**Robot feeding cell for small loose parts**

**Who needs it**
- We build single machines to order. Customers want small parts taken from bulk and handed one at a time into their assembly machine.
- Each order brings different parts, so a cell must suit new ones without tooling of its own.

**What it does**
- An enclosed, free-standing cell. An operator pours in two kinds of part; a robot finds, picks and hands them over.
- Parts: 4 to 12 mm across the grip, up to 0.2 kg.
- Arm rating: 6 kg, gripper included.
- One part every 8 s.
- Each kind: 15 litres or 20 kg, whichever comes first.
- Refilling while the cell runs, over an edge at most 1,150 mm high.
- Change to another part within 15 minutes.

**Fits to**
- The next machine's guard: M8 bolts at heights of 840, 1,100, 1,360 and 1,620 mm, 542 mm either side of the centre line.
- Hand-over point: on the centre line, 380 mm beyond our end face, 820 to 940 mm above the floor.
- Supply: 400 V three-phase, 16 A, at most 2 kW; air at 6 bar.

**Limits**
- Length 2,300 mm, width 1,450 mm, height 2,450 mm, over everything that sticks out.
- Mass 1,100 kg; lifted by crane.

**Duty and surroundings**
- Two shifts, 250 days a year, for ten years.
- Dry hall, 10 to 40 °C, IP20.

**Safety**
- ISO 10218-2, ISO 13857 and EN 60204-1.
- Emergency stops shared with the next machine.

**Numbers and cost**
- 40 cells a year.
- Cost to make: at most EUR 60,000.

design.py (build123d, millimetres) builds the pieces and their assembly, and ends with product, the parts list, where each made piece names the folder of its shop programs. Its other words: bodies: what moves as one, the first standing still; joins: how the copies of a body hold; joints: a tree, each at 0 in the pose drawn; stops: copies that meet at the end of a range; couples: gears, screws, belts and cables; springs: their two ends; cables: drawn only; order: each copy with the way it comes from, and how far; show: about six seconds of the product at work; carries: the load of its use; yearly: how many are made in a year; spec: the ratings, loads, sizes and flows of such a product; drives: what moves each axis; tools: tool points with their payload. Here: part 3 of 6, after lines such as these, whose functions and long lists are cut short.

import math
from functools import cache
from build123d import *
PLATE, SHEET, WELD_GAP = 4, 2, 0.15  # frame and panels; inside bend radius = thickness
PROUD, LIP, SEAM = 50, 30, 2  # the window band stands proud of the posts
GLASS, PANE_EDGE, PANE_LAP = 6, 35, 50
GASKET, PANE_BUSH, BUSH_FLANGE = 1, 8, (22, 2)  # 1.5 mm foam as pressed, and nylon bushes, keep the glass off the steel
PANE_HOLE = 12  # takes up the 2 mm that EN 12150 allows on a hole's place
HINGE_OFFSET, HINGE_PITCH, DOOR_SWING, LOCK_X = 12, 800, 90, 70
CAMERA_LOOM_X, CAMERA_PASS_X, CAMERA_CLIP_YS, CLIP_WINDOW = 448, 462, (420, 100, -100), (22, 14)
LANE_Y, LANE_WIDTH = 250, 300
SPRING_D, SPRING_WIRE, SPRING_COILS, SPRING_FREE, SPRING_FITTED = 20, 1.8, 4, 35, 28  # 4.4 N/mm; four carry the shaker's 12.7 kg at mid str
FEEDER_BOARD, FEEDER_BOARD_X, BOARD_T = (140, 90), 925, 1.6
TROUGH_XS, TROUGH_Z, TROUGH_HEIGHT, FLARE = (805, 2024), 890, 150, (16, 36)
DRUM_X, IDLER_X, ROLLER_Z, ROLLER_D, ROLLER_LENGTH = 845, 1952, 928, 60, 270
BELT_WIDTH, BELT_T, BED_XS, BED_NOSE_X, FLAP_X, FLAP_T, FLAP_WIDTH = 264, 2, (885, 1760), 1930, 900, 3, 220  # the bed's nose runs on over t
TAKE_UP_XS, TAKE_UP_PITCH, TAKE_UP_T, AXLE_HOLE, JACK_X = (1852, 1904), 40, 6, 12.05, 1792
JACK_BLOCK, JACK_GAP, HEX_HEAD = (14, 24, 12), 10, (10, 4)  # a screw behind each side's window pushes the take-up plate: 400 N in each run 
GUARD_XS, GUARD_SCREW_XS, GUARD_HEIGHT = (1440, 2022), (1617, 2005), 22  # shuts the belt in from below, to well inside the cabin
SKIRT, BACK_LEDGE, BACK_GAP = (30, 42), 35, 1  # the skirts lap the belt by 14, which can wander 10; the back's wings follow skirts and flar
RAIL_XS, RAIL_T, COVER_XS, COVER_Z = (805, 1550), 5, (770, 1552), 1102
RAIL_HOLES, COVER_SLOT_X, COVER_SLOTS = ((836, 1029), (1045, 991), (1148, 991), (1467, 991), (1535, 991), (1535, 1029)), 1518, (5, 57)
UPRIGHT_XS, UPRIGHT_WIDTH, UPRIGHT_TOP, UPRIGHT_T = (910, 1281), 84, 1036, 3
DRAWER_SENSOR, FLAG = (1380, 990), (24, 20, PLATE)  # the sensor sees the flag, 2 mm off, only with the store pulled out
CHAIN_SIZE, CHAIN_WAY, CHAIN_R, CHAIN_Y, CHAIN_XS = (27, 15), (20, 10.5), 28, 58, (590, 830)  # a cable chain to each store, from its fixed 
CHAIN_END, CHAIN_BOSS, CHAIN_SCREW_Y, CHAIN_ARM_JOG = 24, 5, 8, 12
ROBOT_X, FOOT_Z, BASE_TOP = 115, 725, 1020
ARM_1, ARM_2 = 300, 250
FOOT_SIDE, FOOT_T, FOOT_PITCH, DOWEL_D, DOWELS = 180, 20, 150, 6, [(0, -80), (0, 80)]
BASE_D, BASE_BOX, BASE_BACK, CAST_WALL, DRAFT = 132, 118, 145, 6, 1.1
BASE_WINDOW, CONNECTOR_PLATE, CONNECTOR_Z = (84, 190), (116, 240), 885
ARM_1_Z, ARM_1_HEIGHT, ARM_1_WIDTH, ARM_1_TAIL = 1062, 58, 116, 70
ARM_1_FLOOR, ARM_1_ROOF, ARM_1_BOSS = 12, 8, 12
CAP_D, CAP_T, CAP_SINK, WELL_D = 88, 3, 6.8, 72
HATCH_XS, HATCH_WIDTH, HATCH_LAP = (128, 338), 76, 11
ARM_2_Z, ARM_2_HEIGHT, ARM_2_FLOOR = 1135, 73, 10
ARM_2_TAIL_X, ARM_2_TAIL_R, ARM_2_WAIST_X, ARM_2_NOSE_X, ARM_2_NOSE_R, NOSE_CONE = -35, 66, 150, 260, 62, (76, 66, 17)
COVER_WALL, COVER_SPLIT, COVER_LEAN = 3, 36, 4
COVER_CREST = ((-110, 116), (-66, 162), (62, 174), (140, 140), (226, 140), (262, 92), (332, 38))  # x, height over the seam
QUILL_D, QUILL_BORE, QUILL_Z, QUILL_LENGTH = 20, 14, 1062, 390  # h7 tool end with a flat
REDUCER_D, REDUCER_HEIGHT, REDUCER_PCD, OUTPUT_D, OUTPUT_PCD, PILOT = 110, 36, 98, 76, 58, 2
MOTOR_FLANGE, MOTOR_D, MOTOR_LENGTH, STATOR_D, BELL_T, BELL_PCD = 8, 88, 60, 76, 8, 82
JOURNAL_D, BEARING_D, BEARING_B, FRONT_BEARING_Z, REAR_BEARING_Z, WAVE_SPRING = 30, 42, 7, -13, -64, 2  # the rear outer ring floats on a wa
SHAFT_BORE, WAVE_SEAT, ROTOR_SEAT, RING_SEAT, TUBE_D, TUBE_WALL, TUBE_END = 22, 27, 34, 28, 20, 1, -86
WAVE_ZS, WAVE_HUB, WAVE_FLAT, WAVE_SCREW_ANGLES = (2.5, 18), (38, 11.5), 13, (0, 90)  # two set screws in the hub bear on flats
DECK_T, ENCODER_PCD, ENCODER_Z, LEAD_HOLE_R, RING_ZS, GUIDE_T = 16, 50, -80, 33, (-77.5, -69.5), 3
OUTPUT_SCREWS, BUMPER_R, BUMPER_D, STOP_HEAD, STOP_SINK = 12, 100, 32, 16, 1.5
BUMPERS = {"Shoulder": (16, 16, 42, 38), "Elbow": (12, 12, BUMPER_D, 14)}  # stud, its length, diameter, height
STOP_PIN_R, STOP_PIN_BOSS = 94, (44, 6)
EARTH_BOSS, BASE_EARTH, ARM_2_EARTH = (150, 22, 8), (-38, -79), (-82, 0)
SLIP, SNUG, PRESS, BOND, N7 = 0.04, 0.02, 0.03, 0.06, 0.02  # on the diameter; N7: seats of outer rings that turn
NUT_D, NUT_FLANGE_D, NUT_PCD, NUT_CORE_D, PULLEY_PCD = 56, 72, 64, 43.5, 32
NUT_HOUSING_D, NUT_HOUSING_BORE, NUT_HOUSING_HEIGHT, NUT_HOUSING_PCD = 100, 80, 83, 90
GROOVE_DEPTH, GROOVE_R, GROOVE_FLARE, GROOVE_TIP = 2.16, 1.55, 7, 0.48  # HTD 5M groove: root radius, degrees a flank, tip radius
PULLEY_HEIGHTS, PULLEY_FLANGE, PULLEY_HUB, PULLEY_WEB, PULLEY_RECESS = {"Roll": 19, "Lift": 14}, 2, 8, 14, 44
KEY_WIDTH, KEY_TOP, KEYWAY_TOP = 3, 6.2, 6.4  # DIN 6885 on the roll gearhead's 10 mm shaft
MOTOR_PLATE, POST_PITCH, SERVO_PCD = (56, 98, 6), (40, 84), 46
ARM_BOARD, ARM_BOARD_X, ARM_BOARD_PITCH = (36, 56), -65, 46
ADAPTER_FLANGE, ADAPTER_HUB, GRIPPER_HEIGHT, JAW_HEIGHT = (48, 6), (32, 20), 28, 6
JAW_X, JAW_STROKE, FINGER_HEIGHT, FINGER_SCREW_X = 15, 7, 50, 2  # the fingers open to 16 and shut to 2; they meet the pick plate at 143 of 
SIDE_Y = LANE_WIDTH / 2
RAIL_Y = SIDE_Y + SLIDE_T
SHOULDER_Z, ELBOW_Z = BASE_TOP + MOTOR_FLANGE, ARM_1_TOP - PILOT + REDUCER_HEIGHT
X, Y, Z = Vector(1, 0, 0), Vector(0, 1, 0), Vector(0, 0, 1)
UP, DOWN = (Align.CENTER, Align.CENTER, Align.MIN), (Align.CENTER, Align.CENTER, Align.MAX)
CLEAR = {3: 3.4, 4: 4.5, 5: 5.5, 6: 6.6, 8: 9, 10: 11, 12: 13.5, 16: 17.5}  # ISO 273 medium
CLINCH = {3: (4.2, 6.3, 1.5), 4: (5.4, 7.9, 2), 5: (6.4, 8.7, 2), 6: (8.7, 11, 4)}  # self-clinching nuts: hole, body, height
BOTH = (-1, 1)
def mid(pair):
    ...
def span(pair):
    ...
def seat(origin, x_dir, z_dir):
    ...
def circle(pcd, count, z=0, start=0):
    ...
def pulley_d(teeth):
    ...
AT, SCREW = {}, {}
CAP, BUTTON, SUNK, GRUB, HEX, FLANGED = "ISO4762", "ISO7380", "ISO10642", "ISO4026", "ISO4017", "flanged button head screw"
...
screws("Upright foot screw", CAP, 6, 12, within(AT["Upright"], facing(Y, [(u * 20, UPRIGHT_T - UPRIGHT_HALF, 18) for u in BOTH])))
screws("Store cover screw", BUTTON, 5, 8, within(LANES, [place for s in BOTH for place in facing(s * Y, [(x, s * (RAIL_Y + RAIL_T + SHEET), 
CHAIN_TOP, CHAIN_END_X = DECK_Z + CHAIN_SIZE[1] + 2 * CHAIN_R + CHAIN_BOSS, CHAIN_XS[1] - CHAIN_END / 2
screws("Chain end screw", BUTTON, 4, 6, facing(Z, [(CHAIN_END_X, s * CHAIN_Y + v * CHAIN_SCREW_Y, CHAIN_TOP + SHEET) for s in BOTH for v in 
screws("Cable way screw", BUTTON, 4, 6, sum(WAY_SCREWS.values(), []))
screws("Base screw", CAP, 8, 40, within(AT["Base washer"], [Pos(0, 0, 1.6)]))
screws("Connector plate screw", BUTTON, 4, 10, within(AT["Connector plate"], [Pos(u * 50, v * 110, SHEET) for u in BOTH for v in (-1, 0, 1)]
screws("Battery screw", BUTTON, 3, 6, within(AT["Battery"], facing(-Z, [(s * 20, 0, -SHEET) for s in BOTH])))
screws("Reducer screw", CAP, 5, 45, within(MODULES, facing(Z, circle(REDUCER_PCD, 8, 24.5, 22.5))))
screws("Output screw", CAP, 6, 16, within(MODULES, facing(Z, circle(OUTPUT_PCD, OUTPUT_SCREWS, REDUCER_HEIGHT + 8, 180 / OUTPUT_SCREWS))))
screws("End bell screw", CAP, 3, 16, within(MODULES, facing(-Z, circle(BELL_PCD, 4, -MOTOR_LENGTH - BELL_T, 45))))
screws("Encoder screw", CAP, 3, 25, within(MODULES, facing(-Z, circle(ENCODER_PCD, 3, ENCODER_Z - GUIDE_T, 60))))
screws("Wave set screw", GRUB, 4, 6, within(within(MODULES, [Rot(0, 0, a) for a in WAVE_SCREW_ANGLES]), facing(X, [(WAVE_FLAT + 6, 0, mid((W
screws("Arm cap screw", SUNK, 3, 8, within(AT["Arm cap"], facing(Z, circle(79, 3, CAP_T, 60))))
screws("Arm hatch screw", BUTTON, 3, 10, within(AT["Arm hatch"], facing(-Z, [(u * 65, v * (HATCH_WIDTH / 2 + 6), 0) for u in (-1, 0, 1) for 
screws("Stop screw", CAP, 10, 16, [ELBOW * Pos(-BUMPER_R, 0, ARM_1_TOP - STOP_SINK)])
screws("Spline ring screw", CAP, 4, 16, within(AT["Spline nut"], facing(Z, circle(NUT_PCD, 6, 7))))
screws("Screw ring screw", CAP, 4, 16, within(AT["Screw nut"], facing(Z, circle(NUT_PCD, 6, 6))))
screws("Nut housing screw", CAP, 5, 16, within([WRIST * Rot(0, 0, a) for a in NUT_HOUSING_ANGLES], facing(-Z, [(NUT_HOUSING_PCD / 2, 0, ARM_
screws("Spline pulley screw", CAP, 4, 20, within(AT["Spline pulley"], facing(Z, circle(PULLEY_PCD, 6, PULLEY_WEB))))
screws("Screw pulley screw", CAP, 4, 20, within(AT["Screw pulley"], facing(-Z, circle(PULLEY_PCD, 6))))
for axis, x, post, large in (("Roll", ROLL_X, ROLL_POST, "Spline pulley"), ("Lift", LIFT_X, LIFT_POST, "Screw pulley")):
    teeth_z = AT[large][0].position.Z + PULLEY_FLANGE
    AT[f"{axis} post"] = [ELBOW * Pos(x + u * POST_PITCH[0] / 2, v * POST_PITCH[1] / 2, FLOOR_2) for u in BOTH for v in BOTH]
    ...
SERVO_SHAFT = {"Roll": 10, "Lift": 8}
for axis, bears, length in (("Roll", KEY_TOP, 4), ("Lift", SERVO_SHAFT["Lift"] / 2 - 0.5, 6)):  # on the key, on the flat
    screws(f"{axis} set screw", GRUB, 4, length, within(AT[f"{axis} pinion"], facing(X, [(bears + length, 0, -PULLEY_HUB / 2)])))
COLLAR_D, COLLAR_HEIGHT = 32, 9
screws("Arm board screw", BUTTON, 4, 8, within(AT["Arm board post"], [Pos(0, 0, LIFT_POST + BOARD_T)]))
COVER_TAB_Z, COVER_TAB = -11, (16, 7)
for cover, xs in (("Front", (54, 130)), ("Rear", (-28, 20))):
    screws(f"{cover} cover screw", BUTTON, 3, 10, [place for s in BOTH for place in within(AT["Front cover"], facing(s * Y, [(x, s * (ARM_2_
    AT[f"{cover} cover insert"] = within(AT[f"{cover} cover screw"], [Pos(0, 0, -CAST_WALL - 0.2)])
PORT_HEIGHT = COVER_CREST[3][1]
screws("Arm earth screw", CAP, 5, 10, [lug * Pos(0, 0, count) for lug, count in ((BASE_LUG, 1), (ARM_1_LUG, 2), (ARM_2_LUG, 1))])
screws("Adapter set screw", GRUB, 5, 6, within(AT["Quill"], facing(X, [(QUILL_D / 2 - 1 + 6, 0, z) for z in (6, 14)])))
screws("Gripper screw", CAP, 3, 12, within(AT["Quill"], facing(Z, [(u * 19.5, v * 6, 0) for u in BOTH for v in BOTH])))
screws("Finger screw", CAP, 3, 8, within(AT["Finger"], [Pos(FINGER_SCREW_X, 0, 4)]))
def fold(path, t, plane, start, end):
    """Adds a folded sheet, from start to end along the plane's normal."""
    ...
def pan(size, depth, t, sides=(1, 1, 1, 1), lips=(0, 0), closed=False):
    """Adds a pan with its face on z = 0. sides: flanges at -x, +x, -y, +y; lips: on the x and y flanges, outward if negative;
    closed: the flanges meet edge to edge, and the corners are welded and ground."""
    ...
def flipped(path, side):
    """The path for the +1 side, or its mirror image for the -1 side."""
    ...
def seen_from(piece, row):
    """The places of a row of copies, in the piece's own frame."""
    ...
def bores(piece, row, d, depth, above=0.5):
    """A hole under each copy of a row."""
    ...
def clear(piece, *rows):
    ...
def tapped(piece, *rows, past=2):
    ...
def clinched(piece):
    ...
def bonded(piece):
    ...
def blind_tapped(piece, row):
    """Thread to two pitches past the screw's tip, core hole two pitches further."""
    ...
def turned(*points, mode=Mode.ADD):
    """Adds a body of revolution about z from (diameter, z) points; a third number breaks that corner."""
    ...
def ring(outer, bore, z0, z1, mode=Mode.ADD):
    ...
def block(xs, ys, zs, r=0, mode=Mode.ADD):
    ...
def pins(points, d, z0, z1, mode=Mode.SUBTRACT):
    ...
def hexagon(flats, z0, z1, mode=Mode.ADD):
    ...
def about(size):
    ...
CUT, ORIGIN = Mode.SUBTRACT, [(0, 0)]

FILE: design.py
def make_shaker_spring():
    with BuildPart() as part:
        ring(SPRING_D, SPRING_D - 2 * SPRING_WIRE, 0, SPRING_FITTED)
    return part.part


def make_feeder_board():
    with BuildPart() as part:
        Box(*FEEDER_BOARD, BOARD_T, align=UP)
        pins(FEEDER_BOARD_HOLES, 3.2, 0, BOARD_T)
    return part.part


# ---------------------------------------------------------------- store
def make_trough_side(name, side):
    with BuildPart() as part:
        fold(flipped([(0, 0), (0, TROUGH_HEIGHT - FLARE[1]), (FLARE[0], TROUGH_HEIGHT), (-4, TROUGH_HEIGHT)], side), SHEET, Plane.YZ, 0, span(TROUGH_XS))
        with BuildSketch(Plane.XZ):
            with Locations((-TROUGH_XS[0], ROLLER_Z - TROUGH_Z)):
                with Locations(*[(x, v * TAKE_UP_PITCH / 2) for x in TAKE_UP_XS for v in BOTH]):
                    SlotOverall(22, CLEAR[6])
                with Locations((JACK_X, 8)):  # a spanner turns the jack screw here
                    RectangleRounded(22, 46, 2)
                with Locations((DRUM_X, 0), *[(x, z) for x in (1655, 1750) for z in (-6, 34)], (1745, 62), (1935, 62)):
                    Circle(4)
        extrude(amount=SHEET, both=True, mode=CUT)
        clear(name, "Drum screw", "Runner screw", "Guard screw")
    return part.part


def make_trough_end():
    knee = TROUGH_HEIGHT - FLARE[1]
    with BuildPart() as part:
        with BuildSketch():
            Polygon((-SIDE_Y, 0), (SIDE_Y, 0), (SIDE_Y, knee), (SIDE_Y + FLARE[0], TROUGH_HEIGHT), (-SIDE_Y - FLARE[0], TROUGH_HEIGHT), (-SIDE_Y, knee), align=None)
        extrude(amount=SHEET)
    return part.part


def make_trough_back():
    top, side = TROUGH_Z + TROUGH_HEIGHT, SIDE_Y - SHEET - BACK_GAP
    knee, foot = Vector(-BACK_LEDGE, 0, 0), Vector(IDLER_X - TROUGH_XS[1] - 2, 0, SKIRT_Z + 1 - top)
    down = (foot - knee).normalized()
    flare, skirt = FLARE[1] - 1, top - SKIRT_Z - SKIRT[0] - SHEET  # depths under the rim
    wing = [(side + FLARE[0] * (flare - 4) / FLARE[1], 4), (side, flare), (side - SHEET, flare), (side - SHEET, skirt), (side - SHEET + skirt + foot.Z, -foot.Z)]
    with BuildPart() as part:
        fold([(p.X, p.Z) for p in (Vector(), knee, knee + down * 10)], SHEET, Plane.XZ, *about(LANE_WIDTH - 8))
        with BuildSketch(Plane(knee, -Y, down.cross(Y))):  # the slope, out to both sides and down between the skirts
            edge = [(y, depth / -down.Z) for y, depth in wing]
            Polygon(*edge, *[(-y, v) for y, v in edge[::-1]], align=None)
        extrude(amount=SHEET)
    return part.part


def make_belt_bed():  # its nose is stitched to both sides
    end, width = span(BED_XS) / 2, LANE_WIDTH - 2 * SHEET
    with BuildPart() as part:
        pan((span(BED_XS), width), 44, SHEET, (0, 0, 1, 1))
        block((end, end + 2 * SHEET), about(width - 4 * SHEET), (0, SHEET))
        block((end + 2 * SHEET, BED_NOSE_X - mid(BED_XS)), about(width), (0, SHEET))
        clinched("Belt bed")
    return part.part


def make_jack_block():
    with BuildPart() as part:
        Box(*JACK_BLOCK, align=UP)
        tapped("Jack block", "Jack screw")
    return part.part


def make_chain_arm():
    foot, reach = CHAIN_TOP - TROUGH_Z, LANE_Y - SIDE_Y - CHAIN_Y + CHAIN_SIZE[0] / 2 + 2
    with BuildPart() as part:
        fold([(0, 44), (0, CHAIN_ARM_JOG + 2), (CHAIN_ARM_JOG, 2), (CHAIN_ARM_JOG, foot), (reach, foot)], SHEET, Plane.YZ, *about(CHAIN_END))
        clear("Chain arm", "Chain end screw")
    return part.part


def make_belt_guard():
    x0, x1 = (x - mid(GUARD_XS) for x in (JACK_X - 10, IDLER_X + 34))
    with BuildPart() as part:
        pan((span(GUARD_XS), LANE_WIDTH - 2 * SHEET), GUARD_HEIGHT, SHEET, (0, 0, 1, 1))
        block((x0, x1), about(LANE_WIDTH), (10.5, GUARD_HEIGHT), mode=CUT)  # the take-up plates lie here
        clinched("Belt guard")
    return part.part


def make_drawer_flag():
    with BuildPart() as part:
        block(about(FLAG[0]), about(FLAG[1]), (0, FLAG[2]), 2)
    return part.part


def make_skirt():
    with BuildPart() as part:
        fold([(-SKIRT[0], 0), (0, SKIRT[0]), (0, SKIRT[1])], SHEET, Plane.YZ, *about(span(SKIRT_XS)))
    return part.part


def make_flap_bar():
    with BuildPart() as part:
        fold([(40, 0), (0, 0), (0, -34)], SHEET, Plane.XZ, *about(LANE_WIDTH - 40))
        block((8, 40), about(LANE_WIDTH + 12), (-SHEET, 0))
        pins([(22, 0)], 9, -SHEET, 0)
        clinched("Flap bar")
    return part.part


def make_flap():
    with BuildPart() as part:
        block((-FLAP_T, 0), about(FLAP_WIDTH), (-78, -10))
        clear("Flap", "Flap screw")
    return part.part


def make_flap_strip():
    with BuildPart() as part:
        block((-FLAP_T - SHEET, -FLAP_T), about(FLAP_WIDTH), (-32, -12))
        clear("Flap strip", "Flap screw")
    return part.part


# Idler. Each profile runs from the piece's free end
IDLER_BORE, IDLER_TUBE_BORE, IDLER_END, IDLER_SEAT = 54.5, 53, ROLLER_LENGTH / 2, 28 - N7  # seat for a 6001 bearing
IDLER_CROWN = [(ROLLER_D - 0.6, IDLER_END), (ROLLER_D, IDLER_END - 50)]
IDLER_SOCKET = [(IDLER_BORE, IDLER_END, 0.5), (IDLER_BORE, IDLER_END - 21), (IDLER_TUBE_BORE, IDLER_END - 21)]
IDLER_CAP_OUTSIDE = [(IDLER_BORE + 3 * PRESS, 18, 0.8), (IDLER_BORE + 3 * PRESS, 0), (ROLLER_D - 1, 0), (ROLLER_D - 1, -2, 0.5)]

IDLER_CAP_INSIDE = [(IDLER_SEAT, -2, 0.5), (IDLER_SEAT, 14), (24, 14), (24, 18)]
IDLER_JOURNAL = [(12.01, SIDE_Y - SHEET - 0.5, 0.8), (12.01, IDLER_END - 14), (15, IDLER_END - 14)]


def other_end(profile):
    return [(p[0], -p[1], *p[2:]) for p in profile]


def make_idler_tube():
    end = IDLER_CROWN[::-1] + IDLER_SOCKET
    with BuildPart() as part:
        turned(*end, *other_end(end)[::-1])
    return part.part


def make_idler_cap():
    with BuildPart() as part:
        turned(*IDLER_CAP_OUTSIDE, *IDLER_CAP_INSIDE)
    return part.part


def make_idler_axle():
    end = [(0, IDLER_JOURNAL[0][1]), *IDLER_JOURNAL]
    with BuildPart() as part:
        turned(*end, *other_end(end)[::-1])
    return part.part


def make_take_up_plate():
    with BuildPart() as part:
        block((JACK_X - IDLER_X, 20), about(TAKE_UP_PITCH + 14), (0, TAKE_UP_T), 4)
        pins(ORIGIN, AXLE_HOLE, 0, TAKE_UP_T)
        tapped("Take-up plate", "Take-up screw")
    return part.part


def make_store_rail():
    with BuildPart() as part:
        block((0, span(RAIL_XS)), (0, COVER_Z - TROUGH_Z - 7), (0, RAIL_T), 3)
        pins([(x - RAIL_XS[0], z - TROUGH_Z) for x, z in RAIL_HOLES], CLEAR[6], 0, RAIL_T)
        clear("Store rail", "Slide screw")
        tapped("Store rail", "Upright screw", "Store cover screw")
        bores("Store rail", "Drawer sensor", 12, RAIL_T + 1)  # M12 x 1
    return part.part


def make_upright():
    with BuildPart() as part:
        pan((UPRIGHT_WIDTH, 2 * UPRIGHT_HALF), LIP, UPRIGHT_T, (1, 1, 1, 0))
        fillet(part.edges().filter_by(Axis.X).group_by(Axis.Y)[-1].group_by(Axis.Z)[-1], LIP / 2)
        clear("Upright", "Upright screw", "Upright foot screw")
    return part.part


def make_store_cover():
    with BuildPart() as part:
        pan((span(COVER_XS), 2 * (RAIL_Y + RAIL_T + SHEET)), 40, SHEET, (0, 0, 1, 1))
        with BuildSketch():
            with Locations((COVER_SLOT_X - mid(COVER_XS), 0)), GridLocations(0, COVER_SLOTS[1], 1, COVER_SLOTS[0]):
                SlotOverall(24, 8, rotation=90)
        extrude(amount=SHEET, mode=CUT)
        clear("Store cover", "Store cover screw")
    return part.part


# ---------------------------------------------------------------- arm: castings and covers
BASE_HEIGHT, SLOPE = BASE_TOP - FOOT_Z, math.tan(math.radians(DRAFT))
WELL_FLOOR, CABLE_WAY, SPOT_FACE = PILOT + 8, TUBE_D + 4, 10
ELBOW_POCKET, ELBOW_POCKET_TOP = REDUCER_D + 2, ELBOW_Z + MOTOR_FLANGE - ARM_2_Z


def base_column(inset, back, z0, z1):
    """The round column and the box behind it, drafted; inset from the outer skin."""
    with BuildPart() as column:
        for z in (z0, z1):
            grow = (BASE_HEIGHT - z) * SLOPE
            with BuildSketch(Plane.XY.offset(z)) as plan:
                Circle(BASE_D / 2 - inset + grow)
                Rectangle(back + grow, BASE_BOX - 2 * inset + 2 * grow, align=(Align.MAX, Align.CENTER))
                fillet(plan.vertices().filter_by(lambda v: v.X < -1), 4 if not inset else 3)
        loft(ruled=True)
    return column.part


def base_blank(stock=0, tail=4):
    with BuildPart() as blank:
        add(base_column(0, BASE_BACK + tail, -stock, BASE_HEIGHT + stock))
        with BuildSketch(Plane.XY.offset(-stock)):
            RectangleRounded(FOOT_SIDE + 2 * stock * SLOPE, FOOT_SIDE + 2 * stock * SLOPE, 12 + stock * SLOPE)
        extrude(amount=FOOT_T + stock, taper=DRAFT)
        fillet(blank.edges().filter_by_position(Axis.Z, FOOT_T - 0.01, FOOT_T + 0.01).filter_by(lambda e: max(abs(e.center().X), abs(e.center().Y)) < FOOT_SIDE / 2 - 5), 2)
    return blank.part


def base_room(below=0):
    with BuildPart() as room:
        add(base_column(CAST_WALL, BASE_BACK - 12, -below, BASE_HEIGHT - DECK_T))
        fillet(room.edges().group_by(Axis.Z)[-1], 2.5)
    return room.part


def base_window():
    with BuildSketch(Plane.YZ.offset(-BASE_BACK)) as window:
        with Locations((0, CONNECTOR_Z - FOOT_Z)):
            RectangleRounded(*BASE_WINDOW, 12)
    return window.sketch


def make_base():
    with BuildPart() as part:
        add(base_blank())
        add(base_room(1), mode=CUT)
        split(bisect_by=Plane.YZ.offset(-BASE_BACK))
        extrude(base_window(), amount=16, mode=CUT)
        turned((0, BASE_HEIGHT - DECK_T - 1), (MOTOR_D, BASE_HEIGHT - DECK_T - 1), (MOTOR_D, BASE_HEIGHT - 0.5), (MOTOR_D + 1, BASE_HEIGHT), (0, BASE_HEIGHT), mode=CUT)
        tapped("Base", "Reducer screw", "Connector plate screw", past=5)
        bores("Base", "Shoulder bumper", BUMPERS["Shoulder"][0], DECK_T + 1)
        clear("Base", "Base screw")
        pins([BASE_EARTH], 5, 0, FOOT_T)
        pins(DOWELS, DOWEL_D + SLIP, 0, FOOT_T)
    return part.part


def make_connector_plate():
    """Closes the base's window; its foot closes the base from below, up to the pedestal."""
    foot, tip = FOOT_Z - SHEET - CONNECTOR_Z, FOOT_SIDE / 2 + 0.5 - BASE_BACK
    with BuildPart() as part:
        fold([(foot, tip), (foot, 0), (CONNECTOR_PLATE[1] / 2, 0)], SHEET, Plane.YZ, *about(CONNECTOR_PLATE[0]))
        fillet(part.edges().filter_by(Axis.Z).group_by(Axis.Y)[-1], 5)
        block(about(BASE_BOX + 10), (foot - SHEET, foot), (tip, -2 * SHEET))
        clear("Connector plate", "Connector plate screw", "Battery screw")
        bonded("Connector plate")
        for row, d in (("Power socket", 25.5), ("Signal socket", 25.5), ("Base air port", 10.3)):
            bores("Connector plate", row, d, 3)
    return part.part


def inner_arm_plan(inset):
    r = ARM_1_WIDTH / 2 - inset
    with BuildSketch() as plan:
        with Locations((inset - ARM_1_TAIL, 0)):
            Rectangle(ARM_1 + ARM_1_TAIL - inset, 2 * r, align=(Align.MIN, Align.CENTER))
        fillet(plan.vertices().group_by(Axis.X)[0], 36 - inset)
        with Locations((ARM_1, 0)):
            Circle(r)
    return plan.sketch


def inner_arm_blank():
    with BuildPart() as blank:
        for way in (Z, -Z):
            extrude(Pos(0, 0, ARM_1_HEIGHT / 2) * inner_arm_plan(0), amount=ARM_1_HEIGHT / 2, dir=way, taper=DRAFT)
        fillet(blank.edges().group_by(Axis.Z)[-1], 12)
        fillet(blank.edges().group_by(Axis.Z)[0], 6)
    return blank.part


def inner_arm_room():
    with BuildPart() as room:
        extrude(Pos(0, 0, ARM_1_FLOOR) * inner_arm_plan(CAST_WALL), amount=ARM_1_HEIGHT - ARM_1_FLOOR - ARM_1_ROOF)
        fillet(room.edges().filter_by(Plane.XY), 5)
        pins([(ARM_1, 0)], 84, ARM_1_HEIGHT - ARM_1_BOSS, ARM_1_HEIGHT)
        fillet(room.edges(Select.LAST).filter_by(GeomType.CIRCLE).sort_by(Axis.Z)[-1], 3)
        with Locations((ARM_1 - BUMPER_R, 0, ARM_1_HEIGHT - ARM_1_BOSS)):  # boss for the stop screw
            Cone(11, 15, ARM_1_BOSS - ARM_1_ROOF, align=UP, mode=CUT)
        with Locations((STOP_PIN_R, 0, ARM_1_FLOOR)):  # boss for the stop pin
            Cone(STOP_PIN_BOSS[0] / 2, STOP_PIN_BOSS[0] / 2 - STOP_PIN_BOSS[1], STOP_PIN_BOSS[1], align=UP, mode=CUT)
        with Locations((*EARTH_BOSS[:2], ARM_1_HEIGHT - ARM_1_ROOF)):
            Cone(7, 9, EARTH_BOSS[2], align=DOWN, mode=CUT)
        fillet(room.edges(Select.LAST).filter_by(GeomType.CIRCLE).sort_by(Axis.Z)[-1], 2.5)
    return room.part


def hatch_plan(lap):
    with BuildSketch() as plan:
        SlotOverall(span(HATCH_XS) + 2 * lap, HATCH_WIDTH + 2 * lap)
    return plan.sketch


def make_inner_arm():
    with BuildPart() as part:
        add(inner_arm_blank())
        add(inner_arm_room(), mode=CUT)
        extrude(Pos(mid(HATCH_XS), 0, 0) * hatch_plan(0), amount=ARM_1_FLOOR + 1, mode=CUT)
        extrude(Pos(mid(HATCH_XS), 0, 0) * hatch_plan(HATCH_LAP), amount=SHEET, mode=CUT)
        pins(ORIGIN, WELL_D, WELL_FLOOR, ARM_1_HEIGHT)
        pins(ORIGIN, CAP_D, ARM_1_HEIGHT - CAP_T, ARM_1_HEIGHT)
        pins([(ARM_1, 0)], WELL_D, ARM_1_FLOOR, ARM_1_HEIGHT - WELL_FLOOR)
        pins(ORIGIN, OUTPUT_D, 0, PILOT)
        pins([(ARM_1, 0)], OUTPUT_D, ARM_1_HEIGHT - PILOT, ARM_1_HEIGHT)
        pins([(0, 0), (ARM_1, 0)], CABLE_WAY, 0, ARM_1_HEIGHT)
        bores("Inner arm", "Stop screw", STOP_HEAD + 2, 0, above=2)
        bores("Inner arm", "Shoulder bumper", BUMPERS["Shoulder"][2] + 2, 0, above=2)
        bores("Inner arm", "Shoulder bumper", BUMPERS["Shoulder"][0], ARM_1_FLOOR + STOP_PIN_BOSS[1])
        clear("Inner arm", "Output screw")
        tapped("Inner arm", "Stop screw", "Arm cap screw", "Arm hatch screw", past=5)
        blind_tapped("Inner arm", "Arm earth screw")
    return part.part


def make_arm_cap():
    with BuildPart() as part:
        Cylinder(CAP_D / 2 - 0.2, CAP_T, align=UP)
        with Locations(*seen_from("Arm cap", "Arm cap screw")):
            CounterSinkHole(CLEAR[3] / 2, CAP_SINK / 2, counter_sink_angle=90)
    return part.part


def make_arm_hatch():
    with BuildPart() as part:
        extrude(hatch_plan(HATCH_LAP - 0.3), amount=SHEET)
        clear("Arm hatch", "Arm hatch screw")
    return part.part


def outer_arm_plan(inset, z):
    wide, slim = ARM_2_TAIL_R - inset, ARM_2_NOSE_R - inset
    lean = math.asin((wide - slim) / (ARM_2_NOSE_X - ARM_2_WAIST_X))
    nose = (ARM_2_NOSE_X + slim * math.sin(lean), slim * math.cos(lean))
    waist = ARM_2_WAIST_X + wide * math.tan(lean / 2)
    with BuildSketch(Plane.XY.offset(z)) as plan:
        with BuildLine():
            FilletPolyline((ARM_2_TAIL_X, -wide), (waist, -wide), (nose[0], -nose[1]), radius=600 - inset)
            ThreePointArc((nose[0], -nose[1]), (ARM_2_NOSE_X + slim, 0), nose)
            FilletPolyline(nose, (waist, wide), (ARM_2_TAIL_X, wide), radius=600 - inset)
            ThreePointArc((ARM_2_TAIL_X, wide), (ARM_2_TAIL_X - wide, 0), (ARM_2_TAIL_X, -wide))
        make_face()
    return plan.sketch


def outer_arm_blank(stock=0):
    with BuildPart() as blank:
        extrude(outer_arm_plan(-stock * SLOPE, ARM_2_HEIGHT + stock), amount=ARM_2_HEIGHT + stock, dir=-Z, taper=DRAFT)
        fillet(blank.edges().group_by(Axis.Z)[0], 6)
        with Locations((ARM_2, 0, 0)):
            Cone(NOSE_CONE[1] / 2, NOSE_CONE[0] / 2, NOSE_CONE[2], align=DOWN)
        fillet(blank.edges(Select.LAST).filter_by(GeomType.CIRCLE).sort_by(Axis.Z)[-1], 2)
    return blank.part


def outer_arm_room(above=0):
    floor = ARM_2_FLOOR + 2
    with BuildPart() as room:
        extrude(outer_arm_plan(CAST_WALL - above * SLOPE, ARM_2_HEIGHT + above), amount=ARM_2_HEIGHT + above - floor, dir=-Z, taper=DRAFT)
        with BuildSketch(Plane.XY.offset(ELBOW_POCKET_TOP + DECK_T)) as boss:
            Circle(ELBOW_POCKET / 2 + CAST_WALL)
            Rectangle(72, 2 * ARM_2_TAIL_R)
            fillet(boss.vertices().filter_by(lambda v: abs(v.Y) < ARM_2_TAIL_R - 1), 5)
        extrude(amount=ELBOW_POCKET_TOP + DECK_T, dir=-Z, taper=-DRAFT, mode=CUT)
        webs = room.edges(Select.LAST).filter_by(lambda e: abs(e.center().Y) > ARM_2_TAIL_R - CAST_WALL - 2 and abs(e.center().X) < 40 and floor + 1 < e.center().Z < ELBOW_POCKET_TOP + DECK_T + 1)
        fillet(room.edges().group_by(Axis.Z)[0] + webs, 2.5)
    return room.part


def make_outer_arm():
    with BuildPart() as part:
        add(outer_arm_blank())
        add(outer_arm_room(1), mode=CUT)
        pins(ORIGIN, ELBOW_POCKET, 0, ELBOW_POCKET_TOP)
        pins(ORIGIN, MOTOR_D, 0, ARM_2_HEIGHT)
        pins([(ARM_2, 0)], NUT_HOUSING_D, ARM_2_FLOOR, ARM_2_HEIGHT)
        pins([(ARM_2, 0)], NUT_D, -NOSE_CONE[2], ARM_2_FLOOR)
        for row in ("Roll post", "Lift post", "Arm board post"):
            bores("Outer arm", row, SPOT_FACE, 0, above=4)
            bores("Outer arm", row, 4, ARM_2_FLOOR + 1)
        bores("Outer arm", "Nut housing screw", SPOT_FACE, 0, above=4)
        bores("Outer arm", "Elbow bumper", BUMPERS["Elbow"][0], ARM_2_FLOOR + 3)
        tapped("Outer arm", "Reducer screw", past=5)
        blind_tapped("Outer arm", "Spline ring screw")
        pins([ARM_2_EARTH], 5, 0, ARM_2_FLOOR + 2)
        clear("Outer arm", "Nut housing screw", "Front cover screw", "Rear cover screw")
    return part.part


def cover_body(wall):
    """The cover's outer shape, or the room in it: leaning sides under a crest."""
    top, below = max(z for _, z in COVER_CREST) + 5, 1 if wall else 0
    with BuildPart() as shape:
        extrude(outer_arm_plan(1 + wall, -below), amount=top, dir=Z, taper=COVER_LEAN)
        with BuildSketch(Plane.XZ) as crest:
            Polygon((COVER_CREST[0][0], -20), (COVER_CREST[-1][0], -20), *COVER_CREST[::-1], align=None)
            for corner, r in zip(COVER_CREST[1:-1], (40, 120, 30, 12, 60)):
                fillet(crest.vertices().sort_by_distance((*corner, 0))[0], r)
            if wall:
                offset(amount=-wall)
        extrude(amount=ARM_2_TAIL_R, both=True, mode=Mode.INTERSECT)
        fillet(shape.edges().filter_by(lambda e: e.center().Z > 30 and e.bounding_box().size.X > 3 and e.geom_type != GeomType.CIRCLE and not (e.geom_type == GeomType.LINE and e.bounding_box().min.Z < 1)), 8 - wall)
    return shape.part


def make_cover(name, side):
    with BuildPart() as part:
        add(cover_body(0))
        with Locations((ARM_2, 0, 50)):
            Cone(34, 22, PORT_HEIGHT - 55, align=UP)
        add(cover_body(COVER_WALL), mode=CUT)
        split(bisect_by=Plane.YZ.offset(COVER_SPLIT + side * 0.2), keep=Keep.TOP if side > 0 else Keep.BOTTOM)
        for insert in seen_from(name, f"{name} insert"):
            x, y = insert.position.X, insert.position.Y
            xs, inner = (x - COVER_TAB[0] / 2, x + COVER_TAB[0] / 2), y - math.copysign(COVER_TAB[1], y)
            block(xs, sorted((inner, y)), (COVER_TAB_Z - 7, 12))
            block(xs, sorted((inner, y + math.copysign(3, y))), (0.5, 12))
        bores(name, f"{name} insert", 4, COVER_TAB[1] + 1)
        if side > 0:
            pins([(ARM_2, 0)], COLLAR_D + 2, 40, PORT_HEIGHT + 1)
            for row in ("Arm air port", "Brake button", "Arm lamp"):
                bores(name, row, 10.4, COVER_WALL + 1)
    return part.part


# ---------------------------------------------------------------- arm: shoulder and elbow module
BELL_Z, STATOR_ZS, ROTOR_ZS, SPIGOT = -MOTOR_LENGTH, (-50, -24), (-50, -20), (70, 1.5)
SEAL_D, SEAL_ZS, WEB_Z, BEARING_SEAT, SPRING_Z = 40, (-4, 1), -15, BEARING_D + SNUG, REAR_BEARING_Z - WAVE_SPRING  # H7
HOUSING_OUTSIDE = [(SPIGOT[0] - SLIP, SPIGOT[1], 0.3), (SPIGOT[0] - SLIP, 0), (REDUCER_D, 0, 0.5), (REDUCER_D, -MOTOR_FLANGE, 0.5), (MOTOR_D - SLIP, -MOTOR_FLANGE), (MOTOR_D - SLIP, BELL_Z, 0.8)]
HOUSING_INSIDE = [(STATOR_D, BELL_Z, 0.5), (STATOR_D, STATOR_ZS[1]), (STATOR_D - 4, STATOR_ZS[1]), (STATOR_D - 4, WEB_Z), (BEARING_SEAT, WEB_Z, 0.5), (BEARING_SEAT, FRONT_BEARING_Z + BEARING_B),
                  (BEARING_D - 4, FRONT_BEARING_Z + BEARING_B), (BEARING_D - 4, SEAL_ZS[0]), (SEAL_D, SEAL_ZS[0]), (SEAL_D, SPIGOT[1], 0.5)]
BELL_OUTSIDE = [(STATOR_D - SLIP, BELL_Z + 3, 0.5), (STATOR_D - SLIP, BELL_Z), (MOTOR_D - 0.5, BELL_Z), (MOTOR_D - 0.5, BELL_Z - BELL_T, 0.5)]
BELL_INSIDE = [(BEARING_SEAT, BELL_Z + 3, 0.5), (BEARING_SEAT, SPRING_Z), (BEARING_D - 5, SPRING_Z), (BEARING_D - 5, BELL_Z - BELL_T)]
JOURNAL, LEAD_HOLE_D = JOURNAL_D + 0.01, 7  # k5, for 6806 bearings
TUBE_SEAL_BORE = TUBE_D - 0.6  # stretched 3% on the cable tube; its face runs on the wave generator's hub
SHAFT_REAR = [(RING_SEAT - BOND, RING_ZS[0] + 0.5, 0.5), (RING_SEAT - BOND, RING_ZS[1]), (JOURNAL, RING_ZS[1], 0.5), (JOURNAL, REAR_BEARING_Z + BEARING_B),
              (ROTOR_SEAT - BOND, REAR_BEARING_Z + BEARING_B, 0.5), (ROTOR_SEAT - BOND, ROTOR_ZS[1]), (ROTOR_SEAT + 4, ROTOR_ZS[1])]
SHAFT_FRONT = [(WAVE_SEAT - SNUG, WAVE_ZS[1], 0.5), (WAVE_SEAT - SNUG, WAVE_ZS[0]), (JOURNAL, WAVE_ZS[0], 0.5), (JOURNAL, FRONT_BEARING_Z),
               (ROTOR_SEAT, FRONT_BEARING_Z), (ROTOR_SEAT, WEB_Z - 1), (ROTOR_SEAT + 4, WEB_Z - 3)]


def make_motor_housing():
    with BuildPart() as part:
        turned(*HOUSING_OUTSIDE, *HOUSING_INSIDE)
        clear("Motor housing", "Reducer screw")
        blind_tapped("Motor housing", "End bell screw")
    return part.part


def make_end_bell():
    with BuildPart() as part:
        turned(*BELL_OUTSIDE, *BELL_INSIDE[::-1])
        clear("End bell", "End bell screw")
        tapped("End bell", "Encoder screw", past=4)
        pins([(LEAD_HOLE_R, 0)], LEAD_HOLE_D, BELL_Z - BELL_T, BELL_Z + 3)
    return part.part


def make_rotor_shaft():
    with BuildPart() as part:
        turned((SHAFT_BORE, SHAFT_REAR[0][1]), *SHAFT_REAR, *SHAFT_FRONT[::-1], (SHAFT_BORE, WAVE_ZS[1]))
        with Locations(*[Rot(0, 0, a) * Pos(WAVE_FLAT + 1, 0, WAVE_HUB[1]) for a in WAVE_SCREW_ANGLES]):
            Box(2, WAVE_SEAT, WAVE_ZS[1], align=UP, mode=CUT)
    return part.part


def make_cable_tube():
    with BuildPart() as part:
        ring(TUBE_D, TUBE_D - 2 * TUBE_WALL, TUBE_END, REDUCER_HEIGHT)
    return part.part


def make_tube_guide():
    """Steadies the cable tube's free end in the middle of the rotor shaft."""
    holes = [p[:2] for p in circle(ENCODER_PCD, 3, start=60)]
    with BuildPart() as part:
        with BuildSketch(Plane.XY.offset(ENCODER_Z - GUIDE_T)):
            Polygon(*holes, align=None)
            offset(amount=5)
        extrude(amount=GUIDE_T)
        pins(ORIGIN, TUBE_D + 0.3, ENCODER_Z - GUIDE_T, ENCODER_Z)
        pins(holes, CLEAR[3], ENCODER_Z - GUIDE_T, ENCODER_Z)
    return part.part


def make_stator():
    with BuildPart() as part:
        ring(STATOR_D - BOND, 48, *STATOR_ZS)
        ring(STATOR_D - 5, 51, STATOR_ZS[0] - 5, STATOR_ZS[1] + 6)
    return part.part


def make_ring(outer, bore, z0, z1):
    with BuildPart() as part:
        ring(outer, bore, z0, z1)
    return part.part


def make_rotor_inner_ring():
    with BuildPart() as part:
        ring(35, JOURNAL_D, 0, BEARING_B)
        ring(39, 35, 2, BEARING_B - 2)  # the balls in their cage
    return part.part


def make_rotor_outer_ring():
    with BuildPart() as part:
        ring(BEARING_D, 35.2, 0, BEARING_B)
        ring(39.1, 35, 1.95, BEARING_B - 1.95, CUT)
    return part.part


def make_encoder_head():
    with BuildPart() as part:
        ring(57, 24, ENCODER_Z, ENCODER_Z + 2)
        pins(circle(ENCODER_PCD, 3, start=60), 6, ENCODER_Z + 2, BELL_Z - BELL_T, Mode.ADD)
        clear("Encoder head", "Encoder screw")
    return part.part


def make_circular_spline():
    with BuildPart() as part:
        ring(REDUCER_D, 64, 0, 12)
        pins(ORIGIN, SPIGOT[0], 0, SPIGOT[1] + 0.5)
        ring(82, 77.8, 0, 1.2, CUT)
        clear("Shoulder circular spline", "Reducer screw")
    return part.part


def make_output_outer_ring():
    with BuildPart() as part:
        turned((OUTPUT_D + 0.2, 12), (REDUCER_D, 12), (REDUCER_D, 30, 1), (84, 30), (84, 25), (OUTPUT_D + 0.2, 25), (OUTPUT_D + 0.2, 23), (OUTPUT_D + 8.1, 19), (OUTPUT_D + 0.2, 15))
        bores("Shoulder bearing outer ring", "Reducer screw", 9.2, 0, above=6)
        clear("Shoulder bearing outer ring", "Reducer screw")
    return part.part


def make_output_inner_ring():
    d = OUTPUT_D - SLIP
    with BuildPart() as part:
        turned((66, 13), (d, 13), (d, 15), (d + 8, 19), (d, 23), (d, REDUCER_HEIGHT, 0.5), (TUBE_D + BOND, REDUCER_HEIGHT), (TUBE_D + BOND, 26), (66, 26))
        tapped("Shoulder bearing inner ring", "Output screw")
    return part.part


def make_flexspline():
    with BuildPart() as part:
        turned((62.6, WAVE_ZS[0]), (63.9, WAVE_ZS[0]), (63.9, 26), (24, 26), (24, 23), (40, 23), (44, 25), (62.6, 25))
    return part.part


def make_wave_generator():
    with BuildPart() as part:
        turned((WAVE_SEAT, WAVE_ZS[0], 0.3), (62.5, WAVE_ZS[0]), (62.5, WAVE_HUB[1]), WAVE_HUB, (WAVE_HUB[0], WAVE_ZS[1]), (WAVE_SEAT, WAVE_ZS[1]))
        tapped("Shoulder wave generator", "Wave set screw", past=1)
    return part.part


def make_o_ring(bore, cord):
    with BuildPart() as part:
        Torus((bore + cord) / 2, cord / 2)
    return part.part


# ---------------------------------------------------------------- arm: lift and roll
NUT_SPIGOT, NUT_WEB, BELT_WINDOW = 24, 12, (76, 62)
NUT_HOUSING_OUTSIDE = [(NUT_HOUSING_D - SLIP, 0, 0.5), (NUT_HOUSING_D - SLIP, NUT_HOUSING_HEIGHT, 0.5)]
NUT_HOUSING_INSIDE = [(NUT_HOUSING_BORE, 0, 0.5), (NUT_HOUSING_BORE, NUT_HOUSING_HEIGHT - NUT_WEB), (NUT_D, NUT_HOUSING_HEIGHT - NUT_WEB), (NUT_D, NUT_HOUSING_HEIGHT, 0.5)]


def make_nut_housing():
    with BuildPart() as part:
        turned(*NUT_HOUSING_OUTSIDE, *NUT_HOUSING_INSIDE[::-1])
        block((-NUT_HOUSING_D, 0), about(BELT_WINDOW[0]), (0, BELT_WINDOW[1]), mode=CUT)
        tapped("Nut housing", "Screw ring screw", past=4)
        blind_tapped("Nut housing", "Nut housing screw")
    return part.part


def groove_pcd(teeth):
    return pulley_d(teeth) - 2 * (GROOVE_DEPTH - GROOVE_R)


def groove(teeth):
    """Half of the HTD 5M groove that lies on +x: its root, the foot and the top of its flank, and where the tip's radius runs into the rim."""
    rim, centre = pulley_d(teeth) / 2, X * groove_pcd(teeth) / 2
    flank, across = X.rotate(Axis.Z, GROOVE_FLARE), Y.rotate(Axis.Z, GROOVE_FLARE)
    line = centre + across * (GROOVE_R + GROOVE_TIP)  # the tip's centre lies on this line, beside the flank
    rise = math.sqrt((rim - GROOVE_TIP) ** 2 - line.dot(across) ** 2) - line.dot(flank)
    foot = centre + across * GROOVE_R
    return centre - X * GROOVE_R, foot, foot + flank * rise, (line + flank * rise).normalized() * rim


def tooth_plan(teeth):
    root, *half = groove(teeth)
    foot, top, tip = half
    back_foot, back_top, back_tip = (Vector(p.X, -p.Y) for p in half)
    with BuildSketch() as gap:
        with BuildLine():
            ThreePointArc(back_foot, root, foot)
            RadiusArc(top, tip, -GROOVE_TIP)
            RadiusArc(back_top, back_tip, GROOVE_TIP)
            Line(foot, top)
            Line(back_foot, back_top)
            Polyline(tip, tip * 1.2, back_tip * 1.2, back_tip)
        make_face()
    with BuildSketch() as plan:
        Circle(pulley_d(teeth) / 2)
        with PolarLocations(0, teeth):
            add(gap.sketch, mode=CUT)
    return plan.sketch


def toothed(teeth, height):
    """Adds a flange and the HTD 5M teeth above it."""
    pins(ORIGIN, pulley_d(teeth) + 4, 0, PULLEY_FLANGE, Mode.ADD)
    extrude(Pos(0, 0, PULLEY_FLANGE) * tooth_plan(teeth), amount=height - PULLEY_FLANGE, dir=Z)


def make_pulley(axis, teeth):
    height = PULLEY_HEIGHTS[axis]
    with BuildPart() as part:
        toothed(teeth, height)
        pins(ORIGIN, NUT_SPIGOT, 0, height)
        pins(circle(PULLEY_PCD, 6), CLEAR[4], 0, height)
        if height > PULLEY_WEB:
            pins(ORIGIN, PULLEY_RECESS, PULLEY_WEB, height)
    return part.part


PINION_HUB_D = 22


def make_pinion(axis, teeth):
    height = PULLEY_HEIGHTS[axis]
    with BuildPart() as part:
        toothed(teeth, height)
        pins(ORIGIN, PINION_HUB_D, -PULLEY_HUB, 0, Mode.ADD)
        pins(ORIGIN, SERVO_SHAFT[axis], -PULLEY_HUB, height)
        bores(f"{axis} pinion", f"{axis} set screw", 4, 7, above=3)
        if axis == "Roll":
            block((0, KEYWAY_TOP), about(KEY_WIDTH), (-PULLEY_HUB, height), mode=CUT)
    return part.part


def belt_plan(centres, small, large):
    lean = math.asin((large - small) / centres)
    a, b = (-small * math.sin(lean), small * math.cos(lean)), (centres - large * math.sin(lean), large * math.cos(lean))
    with BuildSketch() as plan:
        with BuildLine():
            Line((a[0], -a[1]), (b[0], -b[1]))
            ThreePointArc((b[0], -b[1]), (centres + large, 0), b)
            Line(b, a)
            ThreePointArc(a, (-small, 0), (a[0], -a[1]))
        make_face()
    return plan.sketch


def make_belt(centres, diameters, t, zs):
    with BuildPart() as part:
        for grow, mode in ((t, Mode.ADD), (0, CUT)):
            extrude(Pos(0, 0, zs[0]) * belt_plan(centres, *(d / 2 + grow for d in diameters)), amount=span(zs), mode=mode)
    return part.part


SERVO_PILOT, TENSION_TRAVEL = 30, 4  # 40 mm servo flange


def make_motor_plate():
    with BuildPart() as part:
        with BuildSketch():
            RectangleRounded(*MOTOR_PLATE[:2], 5)
            Circle(SERVO_PILOT / 2, mode=CUT)
            with PolarLocations(SERVO_PCD / 2, 4, 45):
                Circle(CLEAR[4] / 2, mode=CUT)
            with GridLocations(*POST_PITCH, 2, 2):
                SlotCenterToCenter(TENSION_TRAVEL, CLEAR[4], mode=CUT)
        extrude(amount=MOTOR_PLATE[2])
    return part.part


def make_servo_part(side, z0, z1, flange=False):
    """One case of the stack; the lowest has the flange."""
    with BuildPart() as part:
        block(about(side), about(side), (z0, z1), 4)
        if flange:
            pins(ORIGIN, SERVO_PILOT - SLIP, -2.5, 0, Mode.ADD)
            pins(circle(SERVO_PCD, 4, start=45), 4, 0, 8)
            pins(ORIGIN, 12.1, -2.5, 6)
            pins(ORIGIN, 24.2, 6, z1 - 6)
    return part.part


def make_servo_shaft(d, length, case, keyed=False):
    with BuildPart() as part:
        turned((0, -length), (d - 0.02, -length, 0.5), (d - 0.02, -2.5), (12, -2.5), (12, 6.05), (24, 6.05), (24, case - 6.05), (0, case - 6.05))
        if keyed:
            block((0, KEY_TOP), about(KEY_WIDTH - 0.02), (2 - length, -10))
        else:
            block((d / 2 - 0.5, d), about(d), (-length, -4), mode=CUT)
    return part.part


SPLINE_GROOVES = circle(QUILL_D, 3, start=60)


def make_quill():
    with BuildPart() as part:
        turned((QUILL_BORE, 0), (QUILL_D - 0.02, 0, 0.8), (QUILL_D - 0.02, QUILL_LENGTH, 0.8), (QUILL_BORE, QUILL_LENGTH))
        pins(SPLINE_GROOVES, 3, 0, QUILL_LENGTH)
        block((QUILL_D / 2 - 1, QUILL_D), about(QUILL_D), (0, 18), mode=CUT)
    return part.part


def make_nut_ring(body, flange):
    with BuildPart() as part:
        turned((NUT_CORE_D + 0.2, -body), (NUT_D - SLIP, -body, 0.5), (NUT_D - SLIP, 0), (NUT_FLANGE_D, 0), (NUT_FLANGE_D, flange, 0.5), (NUT_CORE_D + 0.2, flange))
        ring(49.1, NUT_CORE_D, -16.05, -3.95, CUT)
        pins(circle(NUT_PCD, 6), CLEAR[4], 0, flange)
    return part.part


def make_nut(z0, z1, splined):
    """The turning part; the pulley's face is the top of the spline nut and the bottom of the screw nut."""
    face, way = (z1, 1) if splined else (z0, -1)
    with BuildPart() as part:
        ring(NUT_CORE_D, QUILL_D + SLIP, z0, z1)
        ring(49, NUT_CORE_D, -16, -4)
        ring(NUT_SPIGOT - SLIP, QUILL_D + SLIP, *sorted((face, face + 3 * way)))
        pins(circle(PULLEY_PCD, 6), 4, *sorted((face, face - 9 * way)))
        if splined:
            pins(SPLINE_GROOVES, 2.9, z0, z1, Mode.ADD)
    return part.part


def make_collar():
    with BuildPart() as part:
        turned((QUILL_D - 0.02, 0), (COLLAR_D, 0, 0.8), (COLLAR_D, COLLAR_HEIGHT, 0.8), (QUILL_D - 0.02, COLLAR_HEIGHT))
        block((0, COLLAR_D), about(1.5), (0, COLLAR_HEIGHT), mode=CUT)
        with Locations(seat((12.5, 0, COLLAR_HEIGHT / 2), X, Y)):  # its clamping screw
            Cylinder(1.5, 12)
            with Locations((0, 0, 3)):
                Cylinder(2.9, 10, align=UP, mode=CUT)
                Cylinder(2.6, 2.5, align=UP)
    return part.part


def make_arm_board():
    with BuildPart() as part:
        Box(*ARM_BOARD, BOARD_T, align=UP)
        pins([(0, s * ARM_BOARD_PITCH / 2) for s in BOTH], 4.3, 0, BOARD_T)
    return part.part


ADAPTER_OUTSIDE = [(*ADAPTER_HUB, 0.5), (ADAPTER_HUB[0], 0), (ADAPTER_FLANGE[0], 0, 0.5), (ADAPTER_FLANGE[0], -ADAPTER_FLANGE[1], 0.5)]
ADAPTER_INSIDE = [(QUILL_D + 0.01, ADAPTER_HUB[1], 0.5), (QUILL_D + 0.01, 0), (QUILL_BORE, 0), (QUILL_BORE, -ADAPTER_FLANGE[1])]  # H7, for the quill's end


def make_gripper_adapter():
    with BuildPart() as part:
        turned(*ADAPTER_OUTSIDE, *ADAPTER_INSIDE[::-1])
        clear("Gripper adapter", "Gripper screw")
        bores("Gripper adapter", "Adapter set screw", 5, 7, above=3)
    return part.part


AIR_PORT_Y = 3


def make_gripper():
    with BuildPart() as part:
        block(about(48), about(24), (-GRIPPER_HEIGHT, 0), 2)
        for s in BOTH:
            xs = sorted((s * (JAW_X - 7 - JAW_STROKE), s * (JAW_X + 7)))
            block(xs, about(8.1), (-GRIPPER_HEIGHT, 3 - GRIPPER_HEIGHT), mode=CUT)
            block(xs, about(14.1), (2.95 - GRIPPER_HEIGHT, 7.05 - GRIPPER_HEIGHT), mode=CUT)
        tapped("Gripper", "Gripper screw")
        pins([(0, s * AIR_PORT_Y) for s in BOTH], 4, -8, 0)  # push-in ports: open and shut
    return part.part


def make_jaw():
    with BuildPart() as part:
        block(about(14), about(12), (-JAW_HEIGHT, -0.05))
        block(about(14), about(8), (-0.05, 3))
        block(about(14), about(14), (3, 7))
        tapped("Jaw", "Finger screw")
    return part.part


FINGER_BASE, FINGER_TIP = (14, 12, 4), 4


def make_finger():
    w, b, t = FINGER_BASE
    with BuildPart() as part:
        Box(w, b, t, align=UP)
        block((-w / 2, FINGER_TIP - w / 2), about(b), (t, FINGER_HEIGHT))
        clear("Finger", "Finger screw")
    return part.part


# ---------------------------------------------------------------- standard and bought parts
HEADS = {CAP: {3: 5.5, 4: 7, 5: 8.5, 6: 10, 8: 13, 10: 16}, BUTTON: {3: 5.7, 4: 7.6, 5: 9.5, 6: 10.5, 8: 14}, FLANGED: {4: 9.4, 5: 11.8}}  # flanged: ISO 7380-2
KEYS = {3: 2, 4: 2.5, 5: 3, 6: 4, 8: 5, 10: 8, 16: 10}


@cache
def make_screw(standard, d, length):
    tip = [(0, -length), (d, -length, 0.12 * min(d, 5))]
    with BuildPart() as part:
        if standard == CAP:
            top = d
            turned(*tip, (d, 0), (HEADS[CAP][d], 0), (HEADS[CAP][d], top, 0.1 * d), (0, top))
        elif standard == BUTTON:
            head, top = HEADS[BUTTON][d], 0.55 * d
            turned(*tip, (d, 0), (head, 0), (head, 0.15 * top), (0.85 * head, 0.55 * top), (0.48 * head, top), (0, top))
        elif standard == FLANGED:
            flange, head, top = HEADS[FLANGED][d], HEADS[BUTTON][d] - 0.6, 0.55 * d
            turned(*tip, (d, 0), (flange, 0), (flange, 0.2 * d), (head, 0.2 * d), (0.5 * head, top), (0, top))
        else:
            top = 0
            turned(*tip, *([(d, -0.62 * d), (2.24 * d, 0)] if standard == SUNK else [(d, 0)]), (0, 0))
        hexagon(KEYS[d] * (0.8 if standard == GRUB else 1), top - 0.35 * d, top, CUT)
    return part.part

def make_jack_screw():
    _, d, length = SCREW["Jack screw"]
    with BuildPart() as part:
        turned((0, -length), (d, -length, 0.6), (d, 0), (0, 0))
        hexagon(HEX_HEAD[0], 0, HEX_HEAD[1])
    return part.part


def make_hex_nut(d, flats, height):
    with BuildPart() as part:
        hexagon(flats, 0, height)
        pins(ORIGIN, d, 0, height)
    return part.part


@cache
def make_clinch_nut(d):
    shank, body, height = CLINCH[d]
    with BuildPart() as part:
        turned((d, -0.9), (shank, -0.9), (shank, 0), (body, 0), (body, height), (d, height))
    return part.part


def make_spacer(d, flats, height, stud):
    with BuildPart() as part:
        hexagon(flats, 0, height)
        pins(ORIGIN, d, -stud, 0, Mode.ADD)
        pins(ORIGIN, d, height - min(height - 2, 10), height)
    return part.part


def make_round(*profile):
    with BuildPart() as part:
        turned((0, profile[0][1]), *profile, (0, profile[-1][1]))
    return part.part


def make_fitting(thread, length, head, height, bore=0):
    """A panel fitting: its head stands on z = 0, its threaded neck points to -z."""
    with BuildPart() as part:
        turned((bore, -length), (thread, -length, 0.5), (thread, 0), (head, 0), (head, height, min(height / 3, 1.5)), (bore, height))
    return part.part


def make_foot():
    with BuildPart() as part:
        turned((0, 0), (80, 0), (80, 8), (30, 20), (16, 20), (16, 90, 1), (0, 90))
        hexagon(8, 80, 90, CUT)
    return part.part


def make_grommet(hole, wall):
    with BuildPart() as part:
        turned((hole - 6, -wall - 2), (hole - 1, -wall - 2), (hole + 1.4, -wall), (hole, -wall), (hole, 0), (hole + 8, 0), (hole + 8, 2.5, 1), (hole - 6, 2.5))
    return part.part


def make_plug(hole, wall):
    with BuildPart() as part:
        turned((hole - 3, -wall - 2), (hole - 1, -wall - 2), (hole + 0.8, -wall), (hole, -wall), (hole, 0), (hole + 3, 0), (hole + 2, 1), (0, 1), (0, 0), (hole - 3, 0))
    return part.part


def make_cable_clip():
    w, h = CLIP_WINDOW
    with BuildPart() as part:
        block(about(28), about(w + 2), (0, 2), 2)
        block(about(10), about(w + 4), (0, h + 4))
        block(about(10), about(w), (2, h + 2), mode=CUT)
    return part.part


def make_cable_chain():
    run, floor = span(CHAIN_XS), -CHAIN_R - CHAIN_SIZE[1] / 2
    with BuildPart() as part:
        for (width, height), mode in ((CHAIN_SIZE, Mode.ADD), (CHAIN_WAY, CUT)):
            with BuildSketch(Plane.XZ):
                Circle(CHAIN_R + height / 2)
                Circle(CHAIN_R - height / 2, mode=CUT)
                split(bisect_by=Plane.YZ)
                with Locations((0, -CHAIN_R)):
                    Rectangle(run, height, align=(Align.MAX, Align.CENTER))
            extrude(amount=width / 2, both=True, mode=mode)
        with Locations((-run / 2, 0, -CHAIN_R)), GridLocations(20, 0, 11, 1):  # between the cross bars
            Box(12, CHAIN_WAY[0], CHAIN_SIZE[1], align=UP, mode=CUT)
        block((-run - 20, -run), about(CHAIN_SIZE[0]), (floor, floor + SHEET))
        clear("Cable chain", "Cable way screw")
    return part.part


def make_chain_end():
    with BuildPart() as part:
        for (width, height), boss, mode in ((CHAIN_SIZE, CHAIN_BOSS, Mode.ADD), (CHAIN_WAY, 0, CUT)):
            block((-CHAIN_END, 0), about(width), (CHAIN_R - height / 2, CHAIN_R + height / 2 + boss), mode=mode)
        tapped("Chain end", "Chain end screw")
    return part.part


def make_pane(name):
    with BuildPart() as part:
        block(*map(about, PANES[name][0]), (0, GLASS), 6)
        bores(name, f"{name} bush", PANE_HOLE, GLASS + 1)
    return part.part


def make_gasket(name):
    size, _, window = PANES[name]
    with BuildPart() as part:
        block(*map(about, size), (0, GASKET), 6)
        block(*(about(v + 4) for v in window), (0, GASKET), 5, CUT)
        bores(f"{name} gasket", f"{name} bush", PANE_BUSH + 0.5, GLASS + GASKET + 1)
    return part.part


def make_pane_bush():
    with BuildPart() as part:
        turned((5.3, -GLASS - GASKET), (PANE_BUSH, -GLASS - GASKET), (PANE_BUSH, 0), (BUSH_FLANGE[0], 0), BUSH_FLANGE, (5.3, BUSH_FLANGE[1]))
    return part.part


def make_hinge_base():
    with BuildPart() as part:
        block((-40, 0), (-HINGE_OFFSET, 0), about(80))
        pins(ORIGIN, 18, -40, 40, Mode.ADD)
        ring(18.4, 8, -20.05, 20.05, CUT)
        bores("Hinge base", "Hinge base screw", 9.5, 0, above=7)
        clear("Hinge base", "Hinge base screw")
    return part.part
